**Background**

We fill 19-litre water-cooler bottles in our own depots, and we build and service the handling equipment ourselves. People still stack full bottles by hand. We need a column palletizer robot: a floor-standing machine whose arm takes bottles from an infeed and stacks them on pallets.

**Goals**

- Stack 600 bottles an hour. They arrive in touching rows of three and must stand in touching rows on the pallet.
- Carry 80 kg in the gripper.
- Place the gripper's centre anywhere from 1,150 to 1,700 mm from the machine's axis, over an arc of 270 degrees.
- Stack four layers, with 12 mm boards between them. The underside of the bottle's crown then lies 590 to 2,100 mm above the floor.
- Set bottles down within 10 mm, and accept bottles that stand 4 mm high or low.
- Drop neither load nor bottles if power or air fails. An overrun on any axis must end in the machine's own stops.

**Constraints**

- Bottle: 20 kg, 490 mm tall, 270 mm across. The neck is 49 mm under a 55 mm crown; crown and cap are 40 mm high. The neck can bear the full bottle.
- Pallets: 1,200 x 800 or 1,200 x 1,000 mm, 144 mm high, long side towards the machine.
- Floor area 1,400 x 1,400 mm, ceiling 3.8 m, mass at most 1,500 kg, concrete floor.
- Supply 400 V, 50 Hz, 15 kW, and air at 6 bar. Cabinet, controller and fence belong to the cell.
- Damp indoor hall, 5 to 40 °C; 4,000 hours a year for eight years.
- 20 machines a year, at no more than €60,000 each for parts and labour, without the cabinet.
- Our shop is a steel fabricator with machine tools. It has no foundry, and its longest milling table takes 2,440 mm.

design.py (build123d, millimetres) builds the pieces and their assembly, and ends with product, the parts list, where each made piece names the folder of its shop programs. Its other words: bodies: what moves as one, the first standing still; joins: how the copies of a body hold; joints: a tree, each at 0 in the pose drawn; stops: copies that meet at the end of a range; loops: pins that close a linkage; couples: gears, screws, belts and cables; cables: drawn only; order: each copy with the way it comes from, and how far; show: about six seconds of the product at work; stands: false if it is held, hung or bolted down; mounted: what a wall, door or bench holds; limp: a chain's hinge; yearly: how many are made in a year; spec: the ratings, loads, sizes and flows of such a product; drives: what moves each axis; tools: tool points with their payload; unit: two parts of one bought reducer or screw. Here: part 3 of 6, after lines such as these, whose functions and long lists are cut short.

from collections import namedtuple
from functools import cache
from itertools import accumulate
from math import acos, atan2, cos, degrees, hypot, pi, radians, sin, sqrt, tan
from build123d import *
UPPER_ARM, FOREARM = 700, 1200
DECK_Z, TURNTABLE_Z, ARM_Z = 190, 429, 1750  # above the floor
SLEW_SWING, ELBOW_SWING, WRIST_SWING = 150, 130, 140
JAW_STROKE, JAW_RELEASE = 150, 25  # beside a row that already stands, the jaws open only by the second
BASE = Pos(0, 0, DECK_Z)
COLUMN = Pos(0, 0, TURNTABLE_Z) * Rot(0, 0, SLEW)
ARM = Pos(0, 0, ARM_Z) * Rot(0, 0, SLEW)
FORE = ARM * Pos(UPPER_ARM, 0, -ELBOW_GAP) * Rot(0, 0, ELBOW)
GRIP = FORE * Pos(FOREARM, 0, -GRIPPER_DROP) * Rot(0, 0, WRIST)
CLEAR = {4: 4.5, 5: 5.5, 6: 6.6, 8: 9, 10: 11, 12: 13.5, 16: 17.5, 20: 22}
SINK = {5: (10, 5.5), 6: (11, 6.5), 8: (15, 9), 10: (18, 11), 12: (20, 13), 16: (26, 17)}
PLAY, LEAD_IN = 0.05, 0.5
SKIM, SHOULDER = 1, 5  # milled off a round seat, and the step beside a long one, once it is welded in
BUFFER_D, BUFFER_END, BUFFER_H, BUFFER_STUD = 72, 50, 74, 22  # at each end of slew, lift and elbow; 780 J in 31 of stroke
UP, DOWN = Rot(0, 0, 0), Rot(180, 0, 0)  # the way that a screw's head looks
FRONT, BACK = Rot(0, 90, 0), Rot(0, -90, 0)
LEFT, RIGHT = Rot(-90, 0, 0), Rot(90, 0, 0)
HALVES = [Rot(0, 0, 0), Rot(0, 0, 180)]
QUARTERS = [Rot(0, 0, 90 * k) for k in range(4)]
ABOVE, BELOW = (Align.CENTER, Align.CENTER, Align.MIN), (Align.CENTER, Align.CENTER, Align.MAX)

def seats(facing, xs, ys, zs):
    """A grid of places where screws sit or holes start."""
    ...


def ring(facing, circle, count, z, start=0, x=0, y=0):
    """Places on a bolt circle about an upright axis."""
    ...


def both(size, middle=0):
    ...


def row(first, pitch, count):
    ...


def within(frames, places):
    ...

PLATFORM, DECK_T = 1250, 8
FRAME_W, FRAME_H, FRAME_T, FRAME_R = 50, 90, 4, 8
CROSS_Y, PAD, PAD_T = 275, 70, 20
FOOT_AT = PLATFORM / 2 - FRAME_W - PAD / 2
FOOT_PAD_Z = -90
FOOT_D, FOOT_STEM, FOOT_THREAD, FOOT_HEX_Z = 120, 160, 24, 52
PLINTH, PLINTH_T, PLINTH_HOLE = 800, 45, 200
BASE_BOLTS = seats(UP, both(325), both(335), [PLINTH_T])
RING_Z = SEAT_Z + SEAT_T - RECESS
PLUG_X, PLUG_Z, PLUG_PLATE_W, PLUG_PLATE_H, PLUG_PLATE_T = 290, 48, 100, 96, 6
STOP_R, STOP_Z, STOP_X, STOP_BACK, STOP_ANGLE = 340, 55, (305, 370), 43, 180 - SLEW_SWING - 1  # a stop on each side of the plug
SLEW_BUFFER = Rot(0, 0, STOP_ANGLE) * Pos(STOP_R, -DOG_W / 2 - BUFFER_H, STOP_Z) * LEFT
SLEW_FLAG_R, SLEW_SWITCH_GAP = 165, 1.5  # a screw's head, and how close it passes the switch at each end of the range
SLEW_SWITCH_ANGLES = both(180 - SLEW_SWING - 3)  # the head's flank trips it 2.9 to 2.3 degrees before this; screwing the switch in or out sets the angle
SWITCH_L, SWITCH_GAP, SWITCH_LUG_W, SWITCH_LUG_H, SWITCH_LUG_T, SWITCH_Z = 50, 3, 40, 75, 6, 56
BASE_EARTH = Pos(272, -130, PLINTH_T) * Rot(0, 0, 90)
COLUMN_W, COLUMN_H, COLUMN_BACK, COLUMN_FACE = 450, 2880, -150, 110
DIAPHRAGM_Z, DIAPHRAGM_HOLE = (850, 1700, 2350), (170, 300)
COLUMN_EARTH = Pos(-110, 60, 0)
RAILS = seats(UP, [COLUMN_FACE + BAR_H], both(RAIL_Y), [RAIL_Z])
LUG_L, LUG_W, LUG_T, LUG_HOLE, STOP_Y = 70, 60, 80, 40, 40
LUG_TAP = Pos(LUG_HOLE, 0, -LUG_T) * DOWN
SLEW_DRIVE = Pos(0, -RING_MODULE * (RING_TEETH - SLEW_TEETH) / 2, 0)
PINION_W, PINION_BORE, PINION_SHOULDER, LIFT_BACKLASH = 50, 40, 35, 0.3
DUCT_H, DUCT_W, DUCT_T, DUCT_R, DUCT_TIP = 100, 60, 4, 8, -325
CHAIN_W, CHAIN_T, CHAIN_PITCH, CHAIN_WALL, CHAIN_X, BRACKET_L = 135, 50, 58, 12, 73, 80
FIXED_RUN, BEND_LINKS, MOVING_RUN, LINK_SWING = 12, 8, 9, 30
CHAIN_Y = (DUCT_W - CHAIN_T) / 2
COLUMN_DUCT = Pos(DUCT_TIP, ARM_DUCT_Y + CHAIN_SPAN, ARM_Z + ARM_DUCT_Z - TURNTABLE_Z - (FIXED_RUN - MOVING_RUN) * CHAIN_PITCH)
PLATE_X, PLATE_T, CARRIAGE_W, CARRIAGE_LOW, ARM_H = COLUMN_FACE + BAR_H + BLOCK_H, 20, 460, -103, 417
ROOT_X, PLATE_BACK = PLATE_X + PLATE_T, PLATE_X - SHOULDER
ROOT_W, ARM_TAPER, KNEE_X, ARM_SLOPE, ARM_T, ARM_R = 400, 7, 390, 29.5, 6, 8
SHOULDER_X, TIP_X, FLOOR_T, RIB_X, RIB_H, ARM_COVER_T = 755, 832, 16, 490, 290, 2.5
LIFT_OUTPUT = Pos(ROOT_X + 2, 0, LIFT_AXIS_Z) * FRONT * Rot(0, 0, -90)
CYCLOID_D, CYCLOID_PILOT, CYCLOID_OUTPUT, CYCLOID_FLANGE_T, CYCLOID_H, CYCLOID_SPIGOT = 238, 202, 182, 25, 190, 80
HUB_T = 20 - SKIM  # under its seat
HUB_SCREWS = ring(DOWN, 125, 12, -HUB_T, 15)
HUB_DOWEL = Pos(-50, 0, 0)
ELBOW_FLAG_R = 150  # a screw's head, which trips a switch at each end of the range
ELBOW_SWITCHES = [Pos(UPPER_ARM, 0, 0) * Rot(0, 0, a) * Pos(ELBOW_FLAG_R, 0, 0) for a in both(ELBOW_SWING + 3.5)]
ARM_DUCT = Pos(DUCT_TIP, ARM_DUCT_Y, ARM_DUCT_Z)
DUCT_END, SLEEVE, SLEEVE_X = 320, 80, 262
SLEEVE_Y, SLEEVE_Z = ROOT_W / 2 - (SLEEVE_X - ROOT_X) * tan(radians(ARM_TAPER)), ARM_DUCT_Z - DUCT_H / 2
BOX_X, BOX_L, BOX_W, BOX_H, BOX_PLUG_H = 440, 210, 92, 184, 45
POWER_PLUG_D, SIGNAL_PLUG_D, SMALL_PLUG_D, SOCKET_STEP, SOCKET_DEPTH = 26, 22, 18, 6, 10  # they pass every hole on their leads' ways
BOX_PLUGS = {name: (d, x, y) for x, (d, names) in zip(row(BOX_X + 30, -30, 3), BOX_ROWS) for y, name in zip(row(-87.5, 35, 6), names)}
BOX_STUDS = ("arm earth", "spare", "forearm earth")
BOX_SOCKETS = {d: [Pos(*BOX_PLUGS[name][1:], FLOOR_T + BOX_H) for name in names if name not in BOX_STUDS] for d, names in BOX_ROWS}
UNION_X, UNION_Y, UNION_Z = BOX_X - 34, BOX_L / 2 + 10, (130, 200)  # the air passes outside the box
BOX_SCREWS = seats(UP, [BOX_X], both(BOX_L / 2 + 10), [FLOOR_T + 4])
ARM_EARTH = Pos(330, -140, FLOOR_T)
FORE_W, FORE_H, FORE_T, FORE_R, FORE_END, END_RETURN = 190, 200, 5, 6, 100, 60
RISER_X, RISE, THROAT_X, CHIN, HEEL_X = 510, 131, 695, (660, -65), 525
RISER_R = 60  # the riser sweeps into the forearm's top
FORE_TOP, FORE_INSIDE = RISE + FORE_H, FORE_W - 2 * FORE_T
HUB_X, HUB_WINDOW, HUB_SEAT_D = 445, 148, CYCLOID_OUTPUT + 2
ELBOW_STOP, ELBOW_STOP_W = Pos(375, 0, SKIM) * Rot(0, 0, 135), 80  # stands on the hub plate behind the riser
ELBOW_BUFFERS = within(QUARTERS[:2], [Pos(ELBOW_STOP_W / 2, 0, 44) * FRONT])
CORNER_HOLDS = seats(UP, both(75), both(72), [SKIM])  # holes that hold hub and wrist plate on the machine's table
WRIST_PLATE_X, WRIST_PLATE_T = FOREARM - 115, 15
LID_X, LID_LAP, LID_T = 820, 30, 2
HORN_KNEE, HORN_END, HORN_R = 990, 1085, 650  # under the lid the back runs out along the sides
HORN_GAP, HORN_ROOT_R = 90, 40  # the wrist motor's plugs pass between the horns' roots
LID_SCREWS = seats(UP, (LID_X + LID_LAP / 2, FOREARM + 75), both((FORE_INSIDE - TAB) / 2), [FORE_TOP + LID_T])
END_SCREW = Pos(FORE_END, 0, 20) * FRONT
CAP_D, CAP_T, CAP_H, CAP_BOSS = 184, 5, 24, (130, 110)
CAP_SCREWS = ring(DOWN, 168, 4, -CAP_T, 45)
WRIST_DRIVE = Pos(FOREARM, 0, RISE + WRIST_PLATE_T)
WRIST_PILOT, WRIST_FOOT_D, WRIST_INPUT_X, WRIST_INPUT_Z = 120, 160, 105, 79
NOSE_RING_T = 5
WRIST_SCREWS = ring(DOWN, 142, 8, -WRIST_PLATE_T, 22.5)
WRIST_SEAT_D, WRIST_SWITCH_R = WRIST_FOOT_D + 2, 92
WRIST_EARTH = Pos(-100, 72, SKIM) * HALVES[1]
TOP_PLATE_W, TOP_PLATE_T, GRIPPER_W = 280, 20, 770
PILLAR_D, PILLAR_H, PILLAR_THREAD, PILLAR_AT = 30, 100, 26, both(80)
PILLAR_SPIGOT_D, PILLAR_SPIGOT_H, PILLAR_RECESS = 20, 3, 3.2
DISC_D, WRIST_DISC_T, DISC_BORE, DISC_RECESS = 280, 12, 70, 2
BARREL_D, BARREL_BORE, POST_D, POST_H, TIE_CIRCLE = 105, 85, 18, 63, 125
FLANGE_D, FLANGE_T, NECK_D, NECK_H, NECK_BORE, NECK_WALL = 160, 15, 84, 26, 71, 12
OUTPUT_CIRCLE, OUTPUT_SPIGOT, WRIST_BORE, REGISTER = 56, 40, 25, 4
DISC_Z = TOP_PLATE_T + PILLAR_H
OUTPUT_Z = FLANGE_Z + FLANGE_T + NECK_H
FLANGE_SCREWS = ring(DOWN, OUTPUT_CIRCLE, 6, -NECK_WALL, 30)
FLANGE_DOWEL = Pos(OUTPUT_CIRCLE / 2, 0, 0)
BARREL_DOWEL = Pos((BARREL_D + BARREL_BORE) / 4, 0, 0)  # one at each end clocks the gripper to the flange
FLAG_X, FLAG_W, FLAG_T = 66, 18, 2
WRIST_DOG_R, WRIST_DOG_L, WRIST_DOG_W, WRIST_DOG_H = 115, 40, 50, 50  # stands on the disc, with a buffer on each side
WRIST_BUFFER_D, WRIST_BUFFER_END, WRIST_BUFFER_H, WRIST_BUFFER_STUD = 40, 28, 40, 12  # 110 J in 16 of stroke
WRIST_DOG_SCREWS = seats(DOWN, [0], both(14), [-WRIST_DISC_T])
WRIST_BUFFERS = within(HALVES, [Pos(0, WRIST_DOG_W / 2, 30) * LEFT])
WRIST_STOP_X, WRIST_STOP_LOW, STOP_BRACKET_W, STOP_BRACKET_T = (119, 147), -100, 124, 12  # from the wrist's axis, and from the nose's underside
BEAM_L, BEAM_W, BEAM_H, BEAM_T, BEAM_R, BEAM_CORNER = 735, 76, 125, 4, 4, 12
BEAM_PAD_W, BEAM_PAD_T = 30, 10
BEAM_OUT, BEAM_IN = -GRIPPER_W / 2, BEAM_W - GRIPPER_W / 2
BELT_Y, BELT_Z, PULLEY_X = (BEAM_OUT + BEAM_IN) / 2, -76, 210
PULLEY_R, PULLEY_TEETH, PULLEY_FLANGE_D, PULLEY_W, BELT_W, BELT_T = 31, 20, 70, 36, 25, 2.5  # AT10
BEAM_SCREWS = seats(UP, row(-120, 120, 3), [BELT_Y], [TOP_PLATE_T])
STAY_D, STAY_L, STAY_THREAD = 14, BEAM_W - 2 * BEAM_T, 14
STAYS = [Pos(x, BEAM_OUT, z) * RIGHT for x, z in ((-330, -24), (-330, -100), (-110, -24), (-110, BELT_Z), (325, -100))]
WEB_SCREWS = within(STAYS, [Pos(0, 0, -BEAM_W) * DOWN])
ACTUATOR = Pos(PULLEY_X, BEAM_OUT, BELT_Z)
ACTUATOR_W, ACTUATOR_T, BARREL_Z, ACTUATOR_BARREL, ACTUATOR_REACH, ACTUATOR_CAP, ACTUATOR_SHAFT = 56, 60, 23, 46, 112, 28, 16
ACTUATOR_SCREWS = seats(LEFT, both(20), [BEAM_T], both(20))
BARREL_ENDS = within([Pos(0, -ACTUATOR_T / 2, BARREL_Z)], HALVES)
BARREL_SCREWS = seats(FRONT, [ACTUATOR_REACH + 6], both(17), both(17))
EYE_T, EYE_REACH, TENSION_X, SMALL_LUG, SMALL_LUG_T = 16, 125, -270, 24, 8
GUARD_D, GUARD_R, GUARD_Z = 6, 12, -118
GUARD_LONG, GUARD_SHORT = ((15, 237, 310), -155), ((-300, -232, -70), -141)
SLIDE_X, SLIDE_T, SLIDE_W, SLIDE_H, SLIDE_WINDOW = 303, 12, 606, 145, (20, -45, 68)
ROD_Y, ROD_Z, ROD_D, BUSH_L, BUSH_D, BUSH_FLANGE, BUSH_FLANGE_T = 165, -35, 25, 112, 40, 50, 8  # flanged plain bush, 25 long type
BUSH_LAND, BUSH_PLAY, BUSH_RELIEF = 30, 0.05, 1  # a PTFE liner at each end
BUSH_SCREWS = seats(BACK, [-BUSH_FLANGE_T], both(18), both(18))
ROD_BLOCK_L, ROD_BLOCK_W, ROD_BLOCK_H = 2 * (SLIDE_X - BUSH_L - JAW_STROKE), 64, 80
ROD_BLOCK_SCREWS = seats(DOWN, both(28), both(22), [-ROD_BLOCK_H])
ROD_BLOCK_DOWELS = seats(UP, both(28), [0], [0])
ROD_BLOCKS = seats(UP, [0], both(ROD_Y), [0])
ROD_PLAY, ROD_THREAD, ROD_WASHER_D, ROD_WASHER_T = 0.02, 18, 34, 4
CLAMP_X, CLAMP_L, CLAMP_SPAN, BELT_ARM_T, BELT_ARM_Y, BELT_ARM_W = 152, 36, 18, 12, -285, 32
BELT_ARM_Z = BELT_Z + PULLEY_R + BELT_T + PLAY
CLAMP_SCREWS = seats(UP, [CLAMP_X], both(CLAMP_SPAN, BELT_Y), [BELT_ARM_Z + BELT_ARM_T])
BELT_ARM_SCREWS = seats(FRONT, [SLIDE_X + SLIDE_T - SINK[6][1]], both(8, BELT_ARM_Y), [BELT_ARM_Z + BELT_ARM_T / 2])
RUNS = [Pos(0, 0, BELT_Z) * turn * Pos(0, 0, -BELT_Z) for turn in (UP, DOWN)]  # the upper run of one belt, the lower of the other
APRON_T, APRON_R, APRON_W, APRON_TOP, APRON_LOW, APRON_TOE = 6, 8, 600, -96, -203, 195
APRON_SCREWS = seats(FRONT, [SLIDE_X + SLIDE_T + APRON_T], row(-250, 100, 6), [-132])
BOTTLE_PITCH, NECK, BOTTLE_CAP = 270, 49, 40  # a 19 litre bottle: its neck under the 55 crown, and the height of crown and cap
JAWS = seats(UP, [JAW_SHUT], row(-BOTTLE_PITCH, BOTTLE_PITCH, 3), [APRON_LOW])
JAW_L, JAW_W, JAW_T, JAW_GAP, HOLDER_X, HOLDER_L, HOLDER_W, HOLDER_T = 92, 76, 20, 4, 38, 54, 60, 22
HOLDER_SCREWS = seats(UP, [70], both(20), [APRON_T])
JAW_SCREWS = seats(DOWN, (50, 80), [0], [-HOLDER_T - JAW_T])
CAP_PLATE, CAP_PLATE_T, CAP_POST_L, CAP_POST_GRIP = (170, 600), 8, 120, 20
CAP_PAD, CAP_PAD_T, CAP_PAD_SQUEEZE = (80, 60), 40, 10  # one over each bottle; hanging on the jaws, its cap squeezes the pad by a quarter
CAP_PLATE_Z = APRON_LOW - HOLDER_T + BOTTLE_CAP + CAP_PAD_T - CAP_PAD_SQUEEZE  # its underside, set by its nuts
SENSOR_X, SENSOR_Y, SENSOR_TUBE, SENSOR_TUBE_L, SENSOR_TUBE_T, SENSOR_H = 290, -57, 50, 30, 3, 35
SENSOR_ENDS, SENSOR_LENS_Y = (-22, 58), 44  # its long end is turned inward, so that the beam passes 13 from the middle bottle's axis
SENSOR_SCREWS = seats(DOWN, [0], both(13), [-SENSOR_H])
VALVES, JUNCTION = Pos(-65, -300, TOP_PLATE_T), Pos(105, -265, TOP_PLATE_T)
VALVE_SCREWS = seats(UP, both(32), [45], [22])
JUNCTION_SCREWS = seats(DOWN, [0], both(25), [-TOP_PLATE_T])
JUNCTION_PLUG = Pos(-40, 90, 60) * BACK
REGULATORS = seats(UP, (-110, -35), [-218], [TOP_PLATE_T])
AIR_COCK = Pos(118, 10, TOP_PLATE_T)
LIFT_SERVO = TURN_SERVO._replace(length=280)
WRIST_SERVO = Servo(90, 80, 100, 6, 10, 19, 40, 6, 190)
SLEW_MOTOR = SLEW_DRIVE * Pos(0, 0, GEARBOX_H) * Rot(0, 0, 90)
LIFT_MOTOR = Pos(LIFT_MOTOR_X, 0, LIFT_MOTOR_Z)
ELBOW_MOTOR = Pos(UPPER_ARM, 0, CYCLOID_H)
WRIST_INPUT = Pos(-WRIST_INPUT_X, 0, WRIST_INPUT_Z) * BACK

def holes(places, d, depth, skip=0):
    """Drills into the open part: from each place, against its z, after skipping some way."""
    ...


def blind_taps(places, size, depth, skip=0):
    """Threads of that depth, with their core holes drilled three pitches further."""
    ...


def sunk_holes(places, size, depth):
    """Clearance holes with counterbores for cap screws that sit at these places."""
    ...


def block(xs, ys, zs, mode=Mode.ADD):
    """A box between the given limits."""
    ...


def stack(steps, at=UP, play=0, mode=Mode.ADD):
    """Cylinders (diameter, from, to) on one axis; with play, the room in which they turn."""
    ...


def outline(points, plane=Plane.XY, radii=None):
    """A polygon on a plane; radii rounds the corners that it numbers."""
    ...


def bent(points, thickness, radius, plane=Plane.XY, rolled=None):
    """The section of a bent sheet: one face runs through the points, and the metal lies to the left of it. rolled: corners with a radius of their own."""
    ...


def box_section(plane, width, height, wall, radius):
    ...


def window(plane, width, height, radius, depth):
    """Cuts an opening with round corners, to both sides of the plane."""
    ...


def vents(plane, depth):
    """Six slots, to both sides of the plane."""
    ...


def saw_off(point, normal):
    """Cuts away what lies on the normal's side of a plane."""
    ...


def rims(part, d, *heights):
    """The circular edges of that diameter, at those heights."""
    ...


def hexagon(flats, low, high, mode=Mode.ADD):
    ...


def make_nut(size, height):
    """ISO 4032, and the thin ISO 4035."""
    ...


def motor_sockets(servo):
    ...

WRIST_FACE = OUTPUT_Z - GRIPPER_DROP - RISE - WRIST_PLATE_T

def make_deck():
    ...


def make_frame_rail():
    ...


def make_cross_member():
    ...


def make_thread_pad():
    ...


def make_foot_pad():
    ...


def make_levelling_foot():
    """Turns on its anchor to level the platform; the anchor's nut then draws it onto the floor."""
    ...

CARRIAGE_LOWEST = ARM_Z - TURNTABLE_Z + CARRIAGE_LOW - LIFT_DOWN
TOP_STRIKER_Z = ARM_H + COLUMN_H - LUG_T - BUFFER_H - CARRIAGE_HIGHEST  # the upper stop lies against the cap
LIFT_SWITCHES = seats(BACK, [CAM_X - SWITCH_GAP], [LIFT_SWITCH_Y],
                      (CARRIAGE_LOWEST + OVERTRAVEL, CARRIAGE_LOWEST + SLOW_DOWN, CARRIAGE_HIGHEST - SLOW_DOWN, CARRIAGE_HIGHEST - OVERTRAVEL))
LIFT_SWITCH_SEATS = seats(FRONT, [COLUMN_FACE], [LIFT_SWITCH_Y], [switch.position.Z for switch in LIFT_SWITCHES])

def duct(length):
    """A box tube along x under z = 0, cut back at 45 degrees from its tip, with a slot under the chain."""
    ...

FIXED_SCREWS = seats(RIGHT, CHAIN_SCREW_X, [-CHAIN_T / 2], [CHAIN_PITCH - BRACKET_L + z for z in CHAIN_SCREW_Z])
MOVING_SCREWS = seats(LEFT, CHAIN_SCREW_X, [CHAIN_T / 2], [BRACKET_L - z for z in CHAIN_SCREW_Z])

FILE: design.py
def make_arm_duct():
    length = DUCT_END - DUCT_TIP
    with BuildPart() as tube:
        add(duct(length))
        saw_off((length, DUCT_W / 2, 0), (1, -1, 0))
        window(Plane.XZ.shift_origin((SLEEVE_X - DUCT_TIP, 0, -DUCT_H / 2)).offset(-DUCT_W / 2), SLEEVE - 10, SLEEVE - 10, 10, DUCT_T + 1)
    return tube.part


def make_duct_end():
    with BuildPart() as end:
        block((0, DUCT_T), (-DUCT_W * sqrt(2), -DUCT_T), (-DUCT_H, 0))
    return end.part


def make_duct_sleeve():
    start = -CARRIAGE_W / 2
    with BuildPart() as sleeve:
        extrude(box_section(Plane.XZ.offset(-start), SLEEVE, SLEEVE, DUCT_T, DUCT_R), -SLEEVE)
        saw_off((0, -SLEEVE_Y, 0), (-sin(radians(ARM_TAPER)), cos(radians(ARM_TAPER)), 0))
    return sleeve.part


def make_terminal_box():
    """Its top has a keyed socket for each lead, and the earth studs; the air hoses end in a push-in union on its side."""
    top = FLOOR_T + BOX_H
    with BuildPart() as box:
        block(both(BOX_W / 2, BOX_X), both(BOX_L / 2), (FLOOR_T, top))
        fillet(box.edges().filter_by(Axis.Z), 3)
        block(both(15, BOX_X), both(BOX_L / 2 + 20), (FLOOR_T, FLOOR_T + 4))
        holes(BOX_SCREWS, CLEAR[6], 4)
        for d, sockets in BOX_SOCKETS.items():
            holes(sockets, d - SOCKET_STEP, SOCKET_DEPTH + 2)
        for d, x, y in map(BOX_PLUGS.get, BOX_STUDS):
            stack([(d, 0, BOX_PLUG_H / 2), (d - 4, 0, BOX_PLUG_H)], Pos(x, y, top))
        stack([(16, *UNION_Z)], Pos(UNION_X, UNION_Y, 0))
        block(both(9, UNION_X), (BOX_L / 2, UNION_Y), both(15, sum(UNION_Z) / 2))
    return box.part


def make_box_plug(d):
    """A lead's round plug, coded for its own socket and held by its threaded sleeve."""
    with BuildPart() as plug:
        stack([(d - SOCKET_STEP, -SOCKET_DEPTH, 0), (d, 0, BOX_PLUG_H / 2), (d - 4, 0, BOX_PLUG_H)])
        chamfer(rims(plug, d - SOCKET_STEP, -SOCKET_DEPTH) + rims(plug, d, BOX_PLUG_H / 2), 1)
        hexagon(d - 4, BOX_PLUG_H - 14, BOX_PLUG_H - 6)
    return plug.part


# ================================================================ forearm
BACK_LINE = [(HORN_END, FORE_TOP), (RISER_X, FORE_TOP), (RISER_X, 0), (HUB_X, 0)]
BELLY_LINE = [(FORE_T - FORE_END, -FORE_H), (HEEL_X, -FORE_H), CHIN, (THROAT_X, RISE), (WRIST_PLATE_X, RISE)]


def make_forearm_side():
    tail, nose, outer = END_RETURN - FORE_END, FOREARM + FORE_END - END_RETURN, FORE_R + FORE_T
    points = [(tail, -FORE_H), *BELLY_LINE[1:4], (nose, RISE), (nose, FORE_TOP), *BACK_LINE[1:3], (tail, 0)]
    with BuildPart() as side:
        extrude(outline(points, Plane.XZ, {1: outer, 2: outer, 3: FORE_R, 6: outer, 7: RISER_R}), FORE_T / 2, both=True)
    return side.part


def make_forearm_end():
    x, y = FORE_END - END_RETURN, FORE_W / 2
    with BuildPart() as end:
        extrude(bent([(x, -y), (FORE_END, -y), (FORE_END, y), (x, y)], FORE_T, FORE_R), FORE_H)
        holes([END_SCREW], 6, FORE_T)
    return end.part


def make_forearm_back():
    """Ends in two horns, welded along the sides for their whole length, which ease the closed box's twist into the open nose."""
    tip = FORE_INSIDE / 2 - FORE_T
    half = [(LID_X + LID_LAP, HORN_GAP / 2), (HORN_KNEE, tip), (FOREARM, tip)]
    radii = {0: HORN_ROOT_R, 1: HORN_R, 4: HORN_R, 5: HORN_ROOT_R}
    with BuildPart() as back:
        extrude(bent(BACK_LINE, FORE_T, FORE_R, Plane.XZ, {2: RISER_R}), FORE_INSIDE / 2, both=True)
        extrude(outline([(x, -y) for x, y in half] + half[::-1], Plane.XY.offset(FORE_TOP), radii), -FORE_T, mode=Mode.SUBTRACT)
        holes(LID_SCREWS[:2], 5, FORE_T, LID_T)
        for z in (RISER_R + 70, FORE_TOP - 80):  # air for the wrist motor
            vents(Plane.YZ.shift_origin((0, 0, z)).offset(RISER_X), FORE_T)
    return back.part


def make_forearm_belly():
    with BuildPart() as belly:
        extrude(bent(BELLY_LINE, FORE_T, FORE_R, Plane.XZ), FORE_INSIDE / 2, both=True)
        fillet(belly.edges().filter_by(Axis.Z).group_by(Axis.X)[0], FORE_R)
        stack([(HUB_WINDOW, -FORE_H, FORE_T - FORE_H)], mode=Mode.SUBTRACT)
        holes(within([Pos(0, 0, -FORE_H)], CAP_SCREWS), 5, FORE_T, CAP_T)
    return belly.part


def make_hub_plate():
    with BuildPart() as plate:
        block((FORE_T - FORE_END, HUB_X), both(FORE_INSIDE / 2), (-HUB_T, SKIM))
        fillet(plate.edges().filter_by(Axis.Z).group_by(Axis.X)[0], FORE_R)
        stack([(CYCLOID_SPIGOT, -HUB_T, 0), (HUB_SEAT_D, 0, SKIM)], mode=Mode.SUBTRACT)
        chamfer(rims(plate, CYCLOID_SPIGOT, 0), LEAD_IN)
        holes(HUB_SCREWS, CLEAR[12], HUB_T)
        holes([HUB_DOWEL], 10, 15)  # blind, so that the dowel is shut in
        holes([Pos(ELBOW_FLAG_R, 0, SKIM)], 12, HUB_T + SKIM)
        holes(CORNER_HOLDS, CLEAR[6], HUB_T + SKIM)
    return plate.part


def make_elbow_stop():
    """Carries a buffer on each of its two faces that look back; they strike the upper arm's sides."""
    with BuildPart() as stop:
        Box(ELBOW_STOP_W, ELBOW_STOP_W, ELBOW_STOP_W, align=ABOVE)
        blind_taps(ELBOW_BUFFERS, 16, BUFFER_STUD + 2)
    return stop.part


def make_wrist_plate():
    with BuildPart() as plate:
        block((WRIST_PLATE_X - FOREARM, FORE_END - FORE_T), both(FORE_INSIDE / 2), (-WRIST_PLATE_T, SKIM))
        fillet(plate.edges().filter_by(Axis.Z).group_by(Axis.X)[-1], FORE_R)
        stack([(WRIST_PILOT, -WRIST_PLATE_T, 0), (WRIST_SEAT_D, 0, SKIM)], mode=Mode.SUBTRACT)
        chamfer(rims(plate, WRIST_PILOT, 0), LEAD_IN)
        holes(WRIST_SCREWS, CLEAR[8], WRIST_PLATE_T)
        holes([Pos(-WRIST_SWITCH_R, 0, SKIM)], 12, WRIST_PLATE_T + SKIM)
        holes([WRIST_EARTH], 6, WRIST_PLATE_T + SKIM)
        holes(CORNER_HOLDS, CLEAR[6], WRIST_PLATE_T + SKIM)
    return plate.part


def make_nose_ring():
    """Lies under the wrist plate, and takes the heads of the reducer's screws."""
    with BuildPart() as washer:
        stack([(WRIST_FOOT_D, -WRIST_PLATE_T - NOSE_RING_T, -WRIST_PLATE_T)])
        stack([(WRIST_PILOT + 2, -WRIST_PLATE_T - NOSE_RING_T, 0)], mode=Mode.SUBTRACT)
        holes(WRIST_SCREWS, CLEAR[8], NOSE_RING_T, -NOSE_RING_T)
    return washer.part


def make_stop_bracket():
    """Lies under the wrist plate and the nose's end, outside the nose ring, and carries the wrist's stop."""
    with BuildPart() as bracket:
        block((70, WRIST_STOP_X[1]), both(STOP_BRACKET_W / 2), (-STOP_BRACKET_T, 0))
        stack([(WRIST_FOOT_D + 6, -STOP_BRACKET_T, 0)], mode=Mode.SUBTRACT)
    return bracket.part


def make_wrist_stop():
    """A wedge, whose faces meet the buffers squarely a degree beyond the wrist's range."""
    angle, reach = radians(180 - WRIST_SWING - 1), WRIST_DOG_W / 2 + WRIST_BUFFER_H
    half = [(x, x * tan(angle) - reach / cos(angle)) for x in WRIST_STOP_X]
    with BuildPart() as stop:
        extrude(outline([(x, -y) for x, y in half] + half[::-1], Plane.XY.offset(-STOP_BRACKET_T)), WRIST_STOP_LOW + STOP_BRACKET_T)
    return stop.part


def make_nose_lid():
    with BuildPart() as lid:
        block((LID_X, FOREARM + FORE_END), both(FORE_W / 2), (FORE_TOP, FORE_TOP + LID_T))
        fillet(lid.edges().filter_by(Axis.Z).group_by(Axis.X)[-1], FORE_R + FORE_T)
        holes(LID_SCREWS, CLEAR[5], LID_T)
    return lid.part


def make_elbow_cap():
    root, tip = CAP_BOSS[0] / 2, CAP_BOSS[1] / 2
    profile = [(16, -CAP_H), (tip, -CAP_H), (root, -CAP_T), (CAP_D / 2, -CAP_T), (CAP_D / 2, 0), (16, 0)]
    with BuildPart() as cap:
        revolve(outline(profile, Plane.XZ), Axis.Z)
        holes(CAP_SCREWS, CLEAR[5], CAP_T)
    return cap.part


# ================================================================ wrist
def make_wrist_flange():
    """Its face on the reducer lies in z = 0."""
    top, low = -NECK_H, -NECK_H - FLANGE_T
    with BuildPart() as flange:
        stack([(OUTPUT_SPIGOT - PLAY, 0, REGISTER), (NECK_D, top, 0), (FLANGE_D, low, top), (BARREL_BORE - PLAY, low - REGISTER, low)])
        stack([(WRIST_BORE, -NECK_WALL, REGISTER), (NECK_BORE, low - REGISTER, -NECK_WALL)], mode=Mode.SUBTRACT)
        chamfer(rims(flange, OUTPUT_SPIGOT - PLAY, REGISTER) + rims(flange, BARREL_BORE - PLAY, low - REGISTER), LEAD_IN)
        chamfer(rims(flange, FLANGE_D, top, low), 1)
        holes(FLANGE_SCREWS, CLEAR[8], NECK_WALL)
        holes([FLANGE_DOWEL], 8, 9)  # blind, so that the dowel is shut in
        holes([BARREL_DOWEL * Pos(0, 0, low) * DOWN], 5 + PLAY, 10)
        holes(ring(UP, TIE_CIRCLE, 4, top, 45), CLEAR[10], FLANGE_T)
        holes([Pos(-FLAG_X, 0, top)], 6, FLANGE_T)
    return flange.part


def make_home_flag():
    with BuildPart() as flag:
        block((-WRIST_SWITCH_R - 8, 10 - FLAG_X), both(FLAG_W / 2), (0, FLAG_T))
        fillet(flag.edges().filter_by(Axis.Z), 3)
        holes([Pos(-FLAG_X, 0, FLAG_T)], CLEAR[6], FLAG_T)
    return flag.part


def sleeve(d, bore, length):
    with BuildPart() as tube:
        stack([(d, 0, length)])
        stack([(bore, 0, length)], mode=Mode.SUBTRACT)
        chamfer(rims(tube, d, 0, length), LEAD_IN)
    return tube.part


def make_wrist_barrel():
    with BuildPart() as barrel:
        add(sleeve(BARREL_D - PLAY, BARREL_BORE, POST_H + DISC_RECESS))
        holes(within([BARREL_DOWEL], [DOWN, Pos(0, 0, POST_H + DISC_RECESS)]), 5, 9)
    return barrel.part


def make_tie_post():
    return sleeve(POST_D, CLEAR[10], POST_H)


def make_wrist_disc():
    with BuildPart() as disc:
        stack([(DISC_D, 0, WRIST_DISC_T)])
        stack([(DISC_BORE, 0, WRIST_DISC_T), (BARREL_D, WRIST_DISC_T - DISC_RECESS, WRIST_DISC_T)], mode=Mode.SUBTRACT)
        holes(ring(DOWN, TIE_CIRCLE, 4, 0, 45) + seats(DOWN, PILLAR_AT, PILLAR_AT, [0]), CLEAR[10], WRIST_DISC_T)
        holes(seats(DOWN, PILLAR_AT, PILLAR_AT, [0]), PILLAR_SPIGOT_D, PILLAR_RECESS)
        holes([BARREL_DOWEL * DOWN], 5 + PLAY, WRIST_DISC_T)
        holes(within([Pos(-WRIST_DOG_R, 0, WRIST_DISC_T)], WRIST_DOG_SCREWS), CLEAR[10], WRIST_DISC_T)
    return disc.part


def make_wrist_dog():
    with BuildPart() as dog:
        Box(WRIST_DOG_L, WRIST_DOG_W, WRIST_DOG_H, align=ABOVE)
        blind_taps(WRIST_BUFFERS, 8, WRIST_BUFFER_STUD + 2)
        blind_taps(WRIST_DOG_SCREWS, 10, 16, WRIST_DISC_T)
    return dog.part


def make_pillar():
    """A spigot at each end places it in disc and top plate."""
    spigot, low, high = PILLAR_SPIGOT_D - PLAY, -PILLAR_SPIGOT_H, PILLAR_H + PILLAR_SPIGOT_H
    with BuildPart() as pillar:
        stack([(PILLAR_D, 0, PILLAR_H), (spigot, low, high)])
        chamfer(rims(pillar, PILLAR_D, 0, PILLAR_H) + rims(pillar, spigot, low, high), LEAD_IN)
        blind_taps([Pos(0, 0, low) * DOWN, Pos(0, 0, high)], 10, PILLAR_THREAD)
    return pillar.part

# ================================================================ gripper
def make_top_plate():
    with BuildPart() as plate:
        Box(TOP_PLATE_W, GRIPPER_W, TOP_PLATE_T, align=ABOVE)
        holes(within(HALVES, BEAM_SCREWS), CLEAR[8], TOP_PLATE_T)
        holes(seats(DOWN, PILLAR_AT, PILLAR_AT, [0]), CLEAR[10], TOP_PLATE_T)
        holes(seats(UP, PILLAR_AT, PILLAR_AT, [TOP_PLATE_T]), PILLAR_SPIGOT_D, PILLAR_RECESS)
        holes(within(ROD_BLOCKS, ROD_BLOCK_SCREWS), 8, TOP_PLATE_T, ROD_BLOCK_H)
        holes(within(ROD_BLOCKS, ROD_BLOCK_DOWELS), 6, TOP_PLATE_T, -TOP_PLATE_T)
        holes(within([VALVES], VALVE_SCREWS), 5, TOP_PLATE_T, 22)
        holes(within([JUNCTION], JUNCTION_SCREWS), CLEAR[5], TOP_PLATE_T)
        holes([*REGULATORS, AIR_COCK], 10, TOP_PLATE_T)
    return plate.part


def beam_wall_openings(y):
    """What both walls of a beam have: cut corners and the slot of the idler's axle."""
    wall = Plane.XZ.offset(-y)
    for end in both(BEAM_L / 2):
        corner = [(end, -BEAM_H), (end, BEAM_CORNER - BEAM_H), (end * (1 - 2 * BEAM_CORNER / BEAM_L), -BEAM_H)]
        extrude(outline(corner, wall), BEAM_T, both=True, mode=Mode.SUBTRACT)
    with BuildSketch(wall.shift_origin((-PULLEY_X, y, BELT_Z))) as slot:
        SlotCenterToCenter(20, CLEAR[10])
    extrude(slot.sketch, BEAM_T, both=True, mode=Mode.SUBTRACT)


def make_beam():
    with BuildPart() as beam:
        extrude(bent([(BEAM_IN, 0), (BEAM_OUT, 0), (BEAM_OUT, -BEAM_H)], BEAM_T, BEAM_R, Plane.YZ), BEAM_L / 2, both=True)
        beam_wall_openings(BEAM_OUT)
        holes(STAYS + within([ACTUATOR], ACTUATOR_SCREWS), CLEAR[6], BEAM_T)
        holes([ACTUATOR * RIGHT], ACTUATOR_SHAFT + 8, BEAM_T)
        holes(BEAM_SCREWS, CLEAR[8], BEAM_T, TOP_PLATE_T)
        holes(seats(UP, [CLAMP_X], both(CLAMP_SPAN, BELT_Y), [0]), 12, BEAM_T)  # the way to the belt clamp's screws
    return beam.part


def make_beam_web():
    near, far = CLAMP_X + CLAMP_L / 2 + 3, CLAMP_X - CLAMP_L / 2 - JAW_STROKE - 3
    low, high = BELT_ARM_Z - 2, BELT_ARM_Z + BELT_ARM_T + 2
    with BuildPart() as web:
        block(both(BEAM_L / 2), (BEAM_IN - BEAM_T, BEAM_IN), (-BEAM_H, -BEAM_T))
        beam_wall_openings(BEAM_IN)
        block((far, near), (BEAM_OUT, BEAM_IN), (low, high), Mode.SUBTRACT)
        block((-near, -far), (BEAM_OUT, BEAM_IN), (-BEAM_H, 2 * BELT_Z - low), Mode.SUBTRACT)
        holes(WEB_SCREWS, CLEAR[6], BEAM_T)
    return web.part


def make_beam_end():
    y, low = BEAM_OUT + BEAM_T, BEAM_CORNER - BEAM_H
    with BuildPart() as end:
        points = [(y, low), (BEAM_IN - BEAM_T, low), (BEAM_IN - BEAM_T, -BEAM_T), (y, -BEAM_T)]
        extrude(outline(points, Plane.YZ, {3: BEAM_R}), BEAM_T / 2, both=True)
    return end.part


def make_beam_pad():
    with BuildPart() as pad:
        block(both(TOP_PLATE_W / 2 - 6), both(BEAM_PAD_W / 2, BELT_Y), (-BEAM_T - BEAM_PAD_T, -BEAM_T))
        holes(BEAM_SCREWS, 8, 40)
    return pad.part


def make_stay():
    with BuildPart() as stay:
        stack([(STAY_D, 0, STAY_L)])
        chamfer(rims(stay, STAY_D, 0, STAY_L), LEAD_IN)
        blind_taps([DOWN, Pos(0, 0, STAY_L)], 6, STAY_THREAD)
    return stay.part


def small_lug(bore, height):
    """Stands on z = 0, with its hole along x."""
    with BuildPart() as lug:
        block((0, SMALL_LUG_T), both(SMALL_LUG / 2), (0, height + SMALL_LUG / 2))
        holes([Pos(0, 0, height) * BACK], bore, SMALL_LUG_T)
    return lug.part


def make_tension_lug():
    return small_lug(CLEAR[8], EYE_T / 2 + 2)


def make_jaw_lug():
    return small_lug(8, HOLDER_T / 2)


def make_rod_eye():
    """An eye on z = 0 for the idler's axle, with its threaded shank toward -x."""
    with BuildPart() as eye:
        stack([(26, 0, EYE_T)])
        block((-42, 0), both(9), (0, EYE_T))
        stack([(8, 0, EYE_REACH)], Pos(0, 0, EYE_T / 2 + 2) * BACK)
        stack([(10.2, 0, EYE_T)], mode=Mode.SUBTRACT)
    return eye.part


def guard(xs, low):
    with BuildPart() as rod:
        with BuildLine(Plane.XZ) as path:
            FilletPolyline(*zip(xs, (GUARD_Z, low, GUARD_Z)), radius=GUARD_R)
        with BuildSketch(Plane((xs[0], 0, GUARD_Z), z_dir=(xs[1] - xs[0], 0, low - GUARD_Z))):
            Circle(GUARD_D / 2)
        sweep(path=path.wire())
    return rod.part


def make_long_guard():
    return guard(*GUARD_LONG)


def make_short_guard():
    return guard(*GUARD_SHORT)


BARREL_GRIP = ACTUATOR_REACH + 6 - ACTUATOR_W / 2
ACTUATOR_STEPS = [(ACTUATOR_SHAFT, -BEAM_T - 52, 0), (20, 0, ACTUATOR_T), (32, 15, 45), (26, ACTUATOR_T - 4, ACTUATOR_T + 1)]


def make_actuator_body():
    with BuildPart() as body:
        block(both(ACTUATOR_W / 2), (-ACTUATOR_T, 0), (-ACTUATOR_W / 2, BARREL_Z + ACTUATOR_BARREL / 2))
        chamfer(body.edges().filter_by(Axis.Y), 2)
        holes(ACTUATOR_SCREWS, 6, 14, BEAM_T)
        holes(seats(RIGHT, both(20), [-ACTUATOR_T], both(20)), 5, 3)  # its other set of fixing holes
        holes(within(BARREL_ENDS, BARREL_SCREWS), 5, 12, BARREL_GRIP)
        stack(ACTUATOR_STEPS, RIGHT, PLAY, Mode.SUBTRACT)
    return body.part


def make_actuator_barrel():
    """Along x from the body's middle, with tie-rod ribs and a reed switch."""
    with BuildPart() as barrel:
        stack([(ACTUATOR_BARREL - 2, ACTUATOR_W / 2, ACTUATOR_REACH)], FRONT)
        for y in both(17):
            for z in both(17):
                stack([(12, ACTUATOR_W / 2, ACTUATOR_REACH)], Pos(0, y, z) * FRONT)
        block((40, 54), both(28), (0, 12))
        holes(BARREL_SCREWS, CLEAR[5], BARREL_GRIP)
    return barrel.part


def make_actuator_cap():
    """End cap with its stroke screw, and a throttle with a pilot check valve on top."""
    end = ACTUATOR_REACH + ACTUATOR_CAP
    with BuildPart() as cap:
        block((ACTUATOR_REACH, end), both(ACTUATOR_BARREL / 2), both(ACTUATOR_BARREL / 2))
        fillet(cap.edges().filter_by(Axis.X), 6)
        stack([(18, end, end + 8), (10, end, end + 22)], FRONT)
        stack([(12, 0, 42), (7, 0, 54)], Pos(ACTUATOR_REACH + ACTUATOR_CAP / 2, 0, 0))
        stack([(10, ACTUATOR_REACH - 10, ACTUATOR_REACH + ACTUATOR_CAP / 2)], Pos(0, 0, 36) * FRONT)
        holes(BARREL_SCREWS, CLEAR[5], 6)
        holes(BARREL_SCREWS, 9, ACTUATOR_CAP, -ACTUATOR_CAP)
    return cap.part


def make_actuator_shaft():
    with BuildPart() as shaft:
        stack(ACTUATOR_STEPS)
        block((0, ACTUATOR_SHAFT / 2 + 2), both(2.5), (-BEAM_T - 50, -BEAM_T - 22))
    return shaft.part


def toothed_pulley():
    """AT10, flanged, about the middle of its belt."""
    with BuildPart() as pulley:
        stack([(2 * PULLEY_R, *both(PULLEY_W / 2))])
        with PolarLocations(PULLEY_R, PULLEY_TEETH):
            Box(5, 5, PULLEY_W, mode=Mode.SUBTRACT)
        stack([(PULLEY_FLANGE_D, -PULLEY_W / 2, 3 - PULLEY_W / 2), (PULLEY_FLANGE_D, PULLEY_W / 2 - 3, PULLEY_W / 2)])
    return pulley.part


PULLEY_SET_SCREW = Pos(0, -ACTUATOR_SHAFT / 2 - 10, PULLEY_W / 2 + 7) * RIGHT
IDLER_STEPS = [(17, *both(BEAM_W / 2 - BEAM_T)), (30, *both(12))]


def make_drive_pulley():
    with BuildPart() as pulley:
        add(toothed_pulley())
        stack([(36, PULLEY_W / 2, PULLEY_W / 2 + 14)])
        stack([(ACTUATOR_SHAFT, *both(PULLEY_W))], mode=Mode.SUBTRACT)
        block((0, ACTUATOR_SHAFT / 2 + 2.3), both(2.5), both(PULLEY_W), Mode.SUBTRACT)
        holes([PULLEY_SET_SCREW], 6, 14)
    return pulley.part


def make_idler():
    with BuildPart() as idler:
        add(toothed_pulley())
        stack(IDLER_STEPS, play=PLAY, mode=Mode.SUBTRACT)
    return idler.part


def make_idler_sleeve():
    with BuildPart() as inner:
        stack(IDLER_STEPS)
        stack([(10.2, *both(BEAM_W))], mode=Mode.SUBTRACT)
    return inner.part


def make_belt():
    # its teeth, which lie in the grooves of the pulleys and clamps, are left off
    with BuildPart() as belt:
        with BuildSketch(Plane.XZ):
            SlotCenterToCenter(2 * PULLEY_X, 2 * (PULLEY_R + BELT_T))
            SlotCenterToCenter(2 * PULLEY_X, 2 * PULLEY_R, mode=Mode.SUBTRACT)
        extrude(amount=BELT_W / 2, both=True)
    return belt.part


def make_belt_clamp():
    with BuildPart() as clamp:
        block(both(CLAMP_L / 2, CLAMP_X), both(CLAMP_SPAN + 7, BELT_Y), (BELT_ARM_Z - 11, BELT_ARM_Z))
        block(both(CLAMP_L, CLAMP_X), both(BELT_W / 2 + 0.5, BELT_Y), (BELT_ARM_Z - BELT_T - 2 * PLAY, BELT_ARM_Z), Mode.SUBTRACT)
        holes(CLAMP_SCREWS, 6, 11, BELT_ARM_T)
    return clamp.part


def make_belt_arm():
    (x0, x1), (y0, y1), tip = both(CLAMP_L / 2, CLAMP_X), both(BELT_ARM_W / 2, BELT_ARM_Y), BELT_Y - CLAMP_SPAN - 9
    with BuildPart() as arm:
        points = [(x0, y1), (x0, tip), (x1, tip), (x1, y0), (SLIDE_X, y0), (SLIDE_X, y1)]
        extrude(outline(points, Plane.XY.offset(BELT_ARM_Z), {0: 10, 3: 4}), BELT_ARM_T)
        holes(CLAMP_SCREWS, CLEAR[6], BELT_ARM_T)
        blind_taps(BELT_ARM_SCREWS, 6, 16, SLIDE_T - SINK[6][1])
    return arm.part


ROD_SET_SCREW = Pos(0, -ROD_D / 2 - 20, ROD_Z) * RIGHT
ROD_TAPS = [end * Pos(0, 0, SLIDE_X + SLIDE_T) for end in (UP, DOWN)]


def make_rod_block():
    with BuildPart() as body:
        Box(ROD_BLOCK_L, ROD_BLOCK_W, ROD_BLOCK_H, align=BELOW)
        stack([(ROD_D, *both(ROD_BLOCK_L))], Pos(0, 0, ROD_Z) * FRONT, mode=Mode.SUBTRACT)
        holes(ROD_BLOCK_SCREWS, CLEAR[8], ROD_BLOCK_H)
        holes([ROD_SET_SCREW], 8, 30)
        holes(ROD_BLOCK_DOWELS, 6 + PLAY, 14)
        blind_taps([Pos(0, 0, -ROD_BLOCK_H) * DOWN], 16, CAP_POST_GRIP + 1)
    return body.part


def make_guide_rod():
    half = SLIDE_X + SLIDE_T
    with BuildPart() as rod:
        stack([(ROD_D - ROD_PLAY, -half, half)])
        chamfer(rims(rod, ROD_D - ROD_PLAY, -half, half), 1)
        blind_taps(ROD_TAPS, 8, ROD_THREAD)
    return rod.part


def make_rod_washer():
    return sleeve(ROD_WASHER_D, CLEAR[8], ROD_WASHER_T)


def make_slide_bush():
    with BuildPart() as bush:
        stack([(BUSH_D, -BUSH_L, 0)], FRONT)
        block((-BUSH_FLANGE_T, 0), both(BUSH_FLANGE / 2), both(BUSH_FLANGE / 2))
        stack([(ROD_D + BUSH_PLAY, -BUSH_L, 0), (ROD_D + BUSH_RELIEF, BUSH_LAND - BUSH_L, -BUSH_LAND)], FRONT, mode=Mode.SUBTRACT)
        holes(BUSH_SCREWS, CLEAR[5], BUSH_FLANGE_T)
    return bush.part


BUSHES = seats(UP, [SLIDE_X], both(ROD_Y), [ROD_Z])


def make_slide_plate():
    y, z, size = SLIDE_WINDOW
    with BuildPart() as plate:
        block((SLIDE_X, SLIDE_X + SLIDE_T), both(SLIDE_W / 2), (-SLIDE_H, -2))
        window(Plane.YZ.shift_origin((0, y, z)).offset(SLIDE_X), size, size, 4, SLIDE_T)
        window(Plane.YZ.shift_origin((0, SLIDE_W / 2, BELT_Z)).offset(SLIDE_X), 54, 32, 4, SLIDE_T)  # clears the tensioner
        holes([place * BACK for place in BUSHES], ROD_D + 2, SLIDE_T)
        holes(within(BUSHES, BUSH_SCREWS), 5, SLIDE_T, BUSH_FLANGE_T)
        holes(APRON_SCREWS, 8, SLIDE_T, APRON_T)
        sunk_holes(within(RUNS, BELT_ARM_SCREWS), 6, SLIDE_T)
    return plate.part


def make_apron():
    x = SLIDE_X + SLIDE_T + APRON_T
    with BuildPart() as apron:
        extrude(bent([(APRON_TOE, APRON_LOW), (x, APRON_LOW), (x, APRON_TOP)], APRON_T, APRON_R, Plane.XZ), APRON_W / 2, both=True)
        holes(APRON_SCREWS, CLEAR[8], APRON_T)
        with BuildSketch(Plane.XY.offset(APRON_LOW)):  # slots that set each jaw
            with Locations(*[(p.position.X, p.position.Y) for p in within(JAWS, HOLDER_SCREWS)]):
                SlotCenterToCenter(12, CLEAR[8])
        extrude(amount=APRON_T, mode=Mode.SUBTRACT)
    return apron.part


def make_jaw_holder():
    with BuildPart() as holder:
        block((HOLDER_X, HOLDER_X + HOLDER_L), both(HOLDER_W / 2), (-HOLDER_T, 0))
        holes(HOLDER_SCREWS, 8, HOLDER_T, APRON_T)
        holes(JAW_SCREWS, 8, HOLDER_T, JAW_T)
    return holder.part


def make_jaw():
    """The neck's axis lies at x = 0 when the jaws grip it."""
    with BuildPart() as jaw:
        with BuildSketch(Plane.XY.offset(-HOLDER_T)) as plan:
            with Locations((JAW_GAP, 0)):
                Rectangle(JAW_L - JAW_GAP, JAW_W, align=(Align.MIN, Align.CENTER))
            Circle(NECK / 2, mode=Mode.SUBTRACT)
            fillet(plan.vertices(), 4)
        extrude(amount=-JAW_T)
        holes(JAW_SCREWS, CLEAR[8], JAW_T)
    return jaw.part


def make_cap_plate():
    with BuildPart() as plate:
        Box(*CAP_PLATE, CAP_PLATE_T, align=ABOVE)
        fillet(plate.edges().filter_by(Axis.Z), 5)
        holes(ROD_BLOCKS, CLEAR[16], CAP_PLATE_T, -CAP_PLATE_T)
    return plate.part


def make_cap_pad():
    """Closed-cell EPDM sponge, 50 kPa at a quarter: it holds a hanging bottle down with 120 N, against tilting.
    The jaws close 5 under the crowns, so a bottle may stand 5 low or high; the highest squeezes its pad by half, with about 350 N."""
    with BuildPart() as pad:
        Box(*CAP_PAD, CAP_PAD_T, align=BELOW)
    return pad.part


def make_sensor_holder():
    with BuildPart() as holder:
        section = box_section(Plane.YZ.shift_origin((0, 0, SENSOR_TUBE / 2)), SENSOR_TUBE, SENSOR_TUBE, SENSOR_TUBE_T, 2 * SENSOR_TUBE_T)
        extrude(section, SENSOR_TUBE_L / 2, both=True)
        holes(SENSOR_SCREWS, 5, SENSOR_TUBE_T, SENSOR_H)
    return holder.part


def make_bottle_sensor():
    """Looks toward -x, under the jaws, at the foot of the middle bottle's neck."""
    with BuildPart() as sensor:
        block(both(12), SENSOR_ENDS, (-SENSOR_H, 0))
        fillet(sensor.edges().filter_by(Axis.X), 3)
        holes([Pos(-12, SENSOR_LENS_Y, -SENSOR_H / 2) * BACK], 22, 2)
        holes(SENSOR_SCREWS, CLEAR[5], SENSOR_H)
    return sensor.part


def make_valve_block():
    """A manifold with its silencers, and three valves with their fittings."""
    with BuildPart() as valves:
        block(both(40), both(56), (0, 22))
        for y in row(-42, 26, 3):
            block(both(24), both(12, y), (22, 54))
            for x in both(8):
                stack([(11, 54, 72)], Pos(x, y, 0))
        for x, d in ((-23, 15), (0, 20), (23, 15)):
            stack([(d, 56, 76)], Pos(x, 0, 11) * RIGHT)
        holes(VALVE_SCREWS, CLEAR[5], 22)
    return valves.part


def make_valve_coil():
    with BuildPart() as coil:
        block((24, 66), both(11), (25, 55))
        block((42, 66), both(11), (55, 78))
        fillet(coil.edges().filter_by(Axis.Y), 2)
    return coil.part


def make_regulator():
    with BuildPart() as regulator:
        stack([(10, -14, 0), (22, 0, 70)])
        with Locations(Pos(0, 0, 78) * Rot(0, -40, 0)):
            Box(36, 36, 40)
        stack([(28, 20, 56), (32, 34, 38)], Pos(0, 0, 78) * Rot(0, -40, 0))
    return regulator.part


def make_air_cock():
    with BuildPart() as cock:
        stack([(10, -14, 0), (20, 0, 40)])
        block(both(16), both(20), (40, 96))
    return cock.part


def make_cock_knob():
    with BuildPart() as knob:
        stack([(30, 20, 42)], Pos(0, 0, 78) * RIGHT)
        fillet(knob.edges().filter_by(GeomType.CIRCLE).sort_by(Axis.Y)[0], 5)
    return knob.part


def make_junction_box():
    with BuildPart() as box:
        block((-40, 30), both(110), (30, 92))
        block((31, 42), both(110), (30, 92))  # its lid
        fillet(box.edges().filter_by(Axis.X), 4)
        block((30, 31), both(108), (32, 90))
        block((-12, 24), both(60), (0, 30))
        stack([(22, 0, 16), (17, 0, 30)], JUNCTION_PLUG)  # the keyed plug by which the gripper comes off
        holes(JUNCTION_SCREWS, 5, 14, TOP_PLATE_T)
    return box.part


# ================================================================ where the small pieces sit
FRAME_Z = -DECK_T - FRAME_H / 2
FEET = seats(UP, both(FOOT_AT), both(FOOT_AT), [0])
PLINTH_TOP = BASE * Pos(0, 0, PLINTH_T)
PLUG = PLINTH_TOP * Pos(PLUG_X, 0, 0)
INNER_RING = BASE * Pos(0, 0, RING_Z)
SLEW_STOPS = within([PLINTH_TOP], [UP, Pos(0, 0, 2 * STOP_Z) * DOWN])
LIFT_STOPS = [COLUMN * Pos(COLUMN_FACE, STOP_Y, CARRIAGE_LOWEST - BUFFER_H - LUG_T) * DOWN, COLUMN * Pos(COLUMN_FACE, STOP_Y, COLUMN_H)]
STRIKERS = [ARM * Pos(PLATE_BACK, STOP_Y, CARRIAGE_LOW) * Rot(0, 180, 0), ARM * Pos(PLATE_BACK, STOP_Y, TOP_STRIKER_Z) * Rot(0, 0, 180)]
BUFFERS = within(SLEW_STOPS, [SLEW_BUFFER]) + within(LIFT_STOPS, [LUG_TAP]) + within([FORE * ELBOW_STOP], ELBOW_BUFFERS)
EARTHS = [BASE * BASE_EARTH, COLUMN * COLUMN_EARTH, ARM * ARM_EARTH, FORE * WRIST_DRIVE * WRIST_EARTH]
RELIEF = COLUMN * Pos(0, 0, DIAPHRAGM_Z[0])
SWITCH_STAND = 20  # how far a slew switch stands out of its lug
SWITCH_LUGS = [PLINTH_TOP * Rot(0, 0, a - 90) * Pos(0, SLEW_FLAG_R + 12 + SLEW_SWITCH_GAP + SWITCH_STAND, 0) for a in SLEW_SWITCH_ANGLES]
WRIST_SWITCH = WRIST_DRIVE * Pos(-WRIST_SWITCH_R, 0, 0)
SWITCHES = [*within(SWITCH_LUGS, [Pos(0, -SWITCH_STAND, SWITCH_Z) * LEFT]), *within([COLUMN], LIFT_SWITCHES), *within([ARM], ELBOW_SWITCHES),
            FORE * WRIST_SWITCH * Pos(0, 0, WRIST_FACE - NECK_H + FLAG_T + SWITCH_GAP)]
SWITCH_NUTS = [*within(SWITCH_LUGS, [Pos(0, 0, SWITCH_Z) * RIGHT]), *within([COLUMN], LIFT_SWITCH_SEATS), *within(within([ARM], ELBOW_SWITCHES), [Pos(0, 0, FLOOR_T)]),
               FORE * WRIST_SWITCH * Pos(0, 0, -WRIST_PLATE_T) * DOWN]
SLEW_SHAFT, LIFT_SHAFT = COLUMN * SLEW_DRIVE * Rot(0, 0, -90), ARM * LIFT_OUTPUT
PINION_PLACE = Pos(0, 0, -PINION_SHOULDER - PINION_W)
PINION_END = LIFT_SHAFT * PINION_PLACE * DOWN  # a washer and a screw draw the lift pinion onto its shaft's shoulder
SLEW_SHOULDER = SLEW_SHAFT * Pos(0, 0, -PINION_SHOULDER) * DOWN  # the clamping set stops on it
MOTORS = [COLUMN * SLEW_MOTOR, ARM * ELBOW_MOTOR, ARM * LIFT_MOTOR]
WRIST_MOTOR = FORE * WRIST_DRIVE * WRIST_INPUT
MOTOR_PLUGS = within(MOTORS[2:], motor_sockets(LIFT_SERVO)) + within([WRIST_MOTOR], motor_sockets(WRIST_SERVO))
DUCTS = [COLUMN * COLUMN_DUCT, ARM * ARM_DUCT]
LINK_TURNS = [0] * FIXED_RUN + [180 / BEND_LINKS] * BEND_LINKS + [0] * MOVING_RUN
CHAIN = list(accumulate(LINK_TURNS, lambda link, turn: link * Pos(0, 0, CHAIN_PITCH) * Rot(turn, 0, 0),
                        initial=DUCTS[0] * Pos(CHAIN_X, CHAIN_Y, BRACKET_L - CHAIN_PITCH)))  # a bracket, the links, a bracket
CHAIN_SCREWS = within(CHAIN[:1], FIXED_SCREWS) + within(CHAIN[-1:], MOVING_SCREWS)
ELBOW_AXIS, ELBOW_CAP = ARM * Pos(UPPER_ARM, 0, 0), FORE * Pos(0, 0, -FORE_H)
FLANGE = GRIP * Pos(0, 0, OUTPUT_Z)
TIES = within([GRIP], ring(UP, TIE_CIRCLE, 4, DISC_Z, 45))
PILLARS = within([GRIP], seats(UP, PILLAR_AT, PILLAR_AT, [TOP_PLATE_T]))
SIDES_OF_GRIPPER = within([GRIP], HALVES)  # beams and slides come in pairs, half a turn apart
WALLS = [Pos(0, BEAM_OUT, BELT_Z) * RIGHT, Pos(0, BEAM_IN, BELT_Z) * LEFT]
TENSIONERS = within(SIDES_OF_GRIPPER, WALLS)
PULLEYS = within(SIDES_OF_GRIPPER, [Pos(PULLEY_X, BELT_Y, BELT_Z) * RIGHT])
IDLERS = within(SIDES_OF_GRIPPER, [Pos(-PULLEY_X, BELT_Y, BELT_Z) * RIGHT])
ACTUATORS = within(SIDES_OF_GRIPPER, [ACTUATOR])
BARRELS = within(ACTUATORS, BARREL_ENDS)
BELT_ARMS = within(SIDES_OF_GRIPPER, RUNS)
ALL_JAWS = within(SIDES_OF_GRIPPER, JAWS)
ROD_ENDS = within(SIDES_OF_GRIPPER, seats(FRONT, [SLIDE_X + SLIDE_T], both(ROD_Y), [ROD_Z]))
BARREL = GRIP * Pos(0, 0, DISC_Z + WRIST_DISC_T - DISC_RECESS)
CAP_NUTS = [Pos(0, 0, -ROD_BLOCK_H) * DOWN, Pos(0, 0, CAP_PLATE_Z + CAP_PLATE_T), Pos(0, 0, CAP_PLATE_Z) * DOWN]
COILS = within([GRIP * VALVES], within(seats(UP, [0], row(-42, 26, 3), [0]), HALVES))


def at(part, frames, places=(UP,)):
    """A copy of the part at each place within each frame."""
    return [place * part for place in within(frames if isinstance(frames, list) else [frames], places)]


def up(z):
    return [Pos(0, 0, z)]


def under_rails(start, length):
    """Where a seat lies under each rail, from that far along it, with its shoulder outside."""
    first, second = within(RAILS, up(start))
    return [first, second * Pos(0, 0, length) * DOWN]


if __name__ == "__main__":
    assembly = Compound(children=[
        BASE * make_deck(),  # Deck-1
        *at(make_frame_rail(), within([BASE], QUARTERS), [Pos(0, (FRAME_W - PLATFORM) / 2, FRAME_Z)]),  # Frame rail
        *at(make_cross_member(), BASE, seats(UP, [0], both(CROSS_Y), [FRAME_Z])),  # Cross member
        *at(make_thread_pad(), BASE, within(BASE_BOLTS, up(-PLINTH_T - DECK_T - PAD_T))),  # Thread pad
        *at(make_foot_pad(), FEET, up(DECK_Z + FOOT_PAD_Z)),  # Foot pad
        *at(make_levelling_foot(), FEET),  # Levelling foot
        *at(make_nut(FOOT_THREAD, 21.5), FEET, [Pos(0, 0, DECK_Z + FOOT_PAD_Z) * DOWN]),  # Foot nut
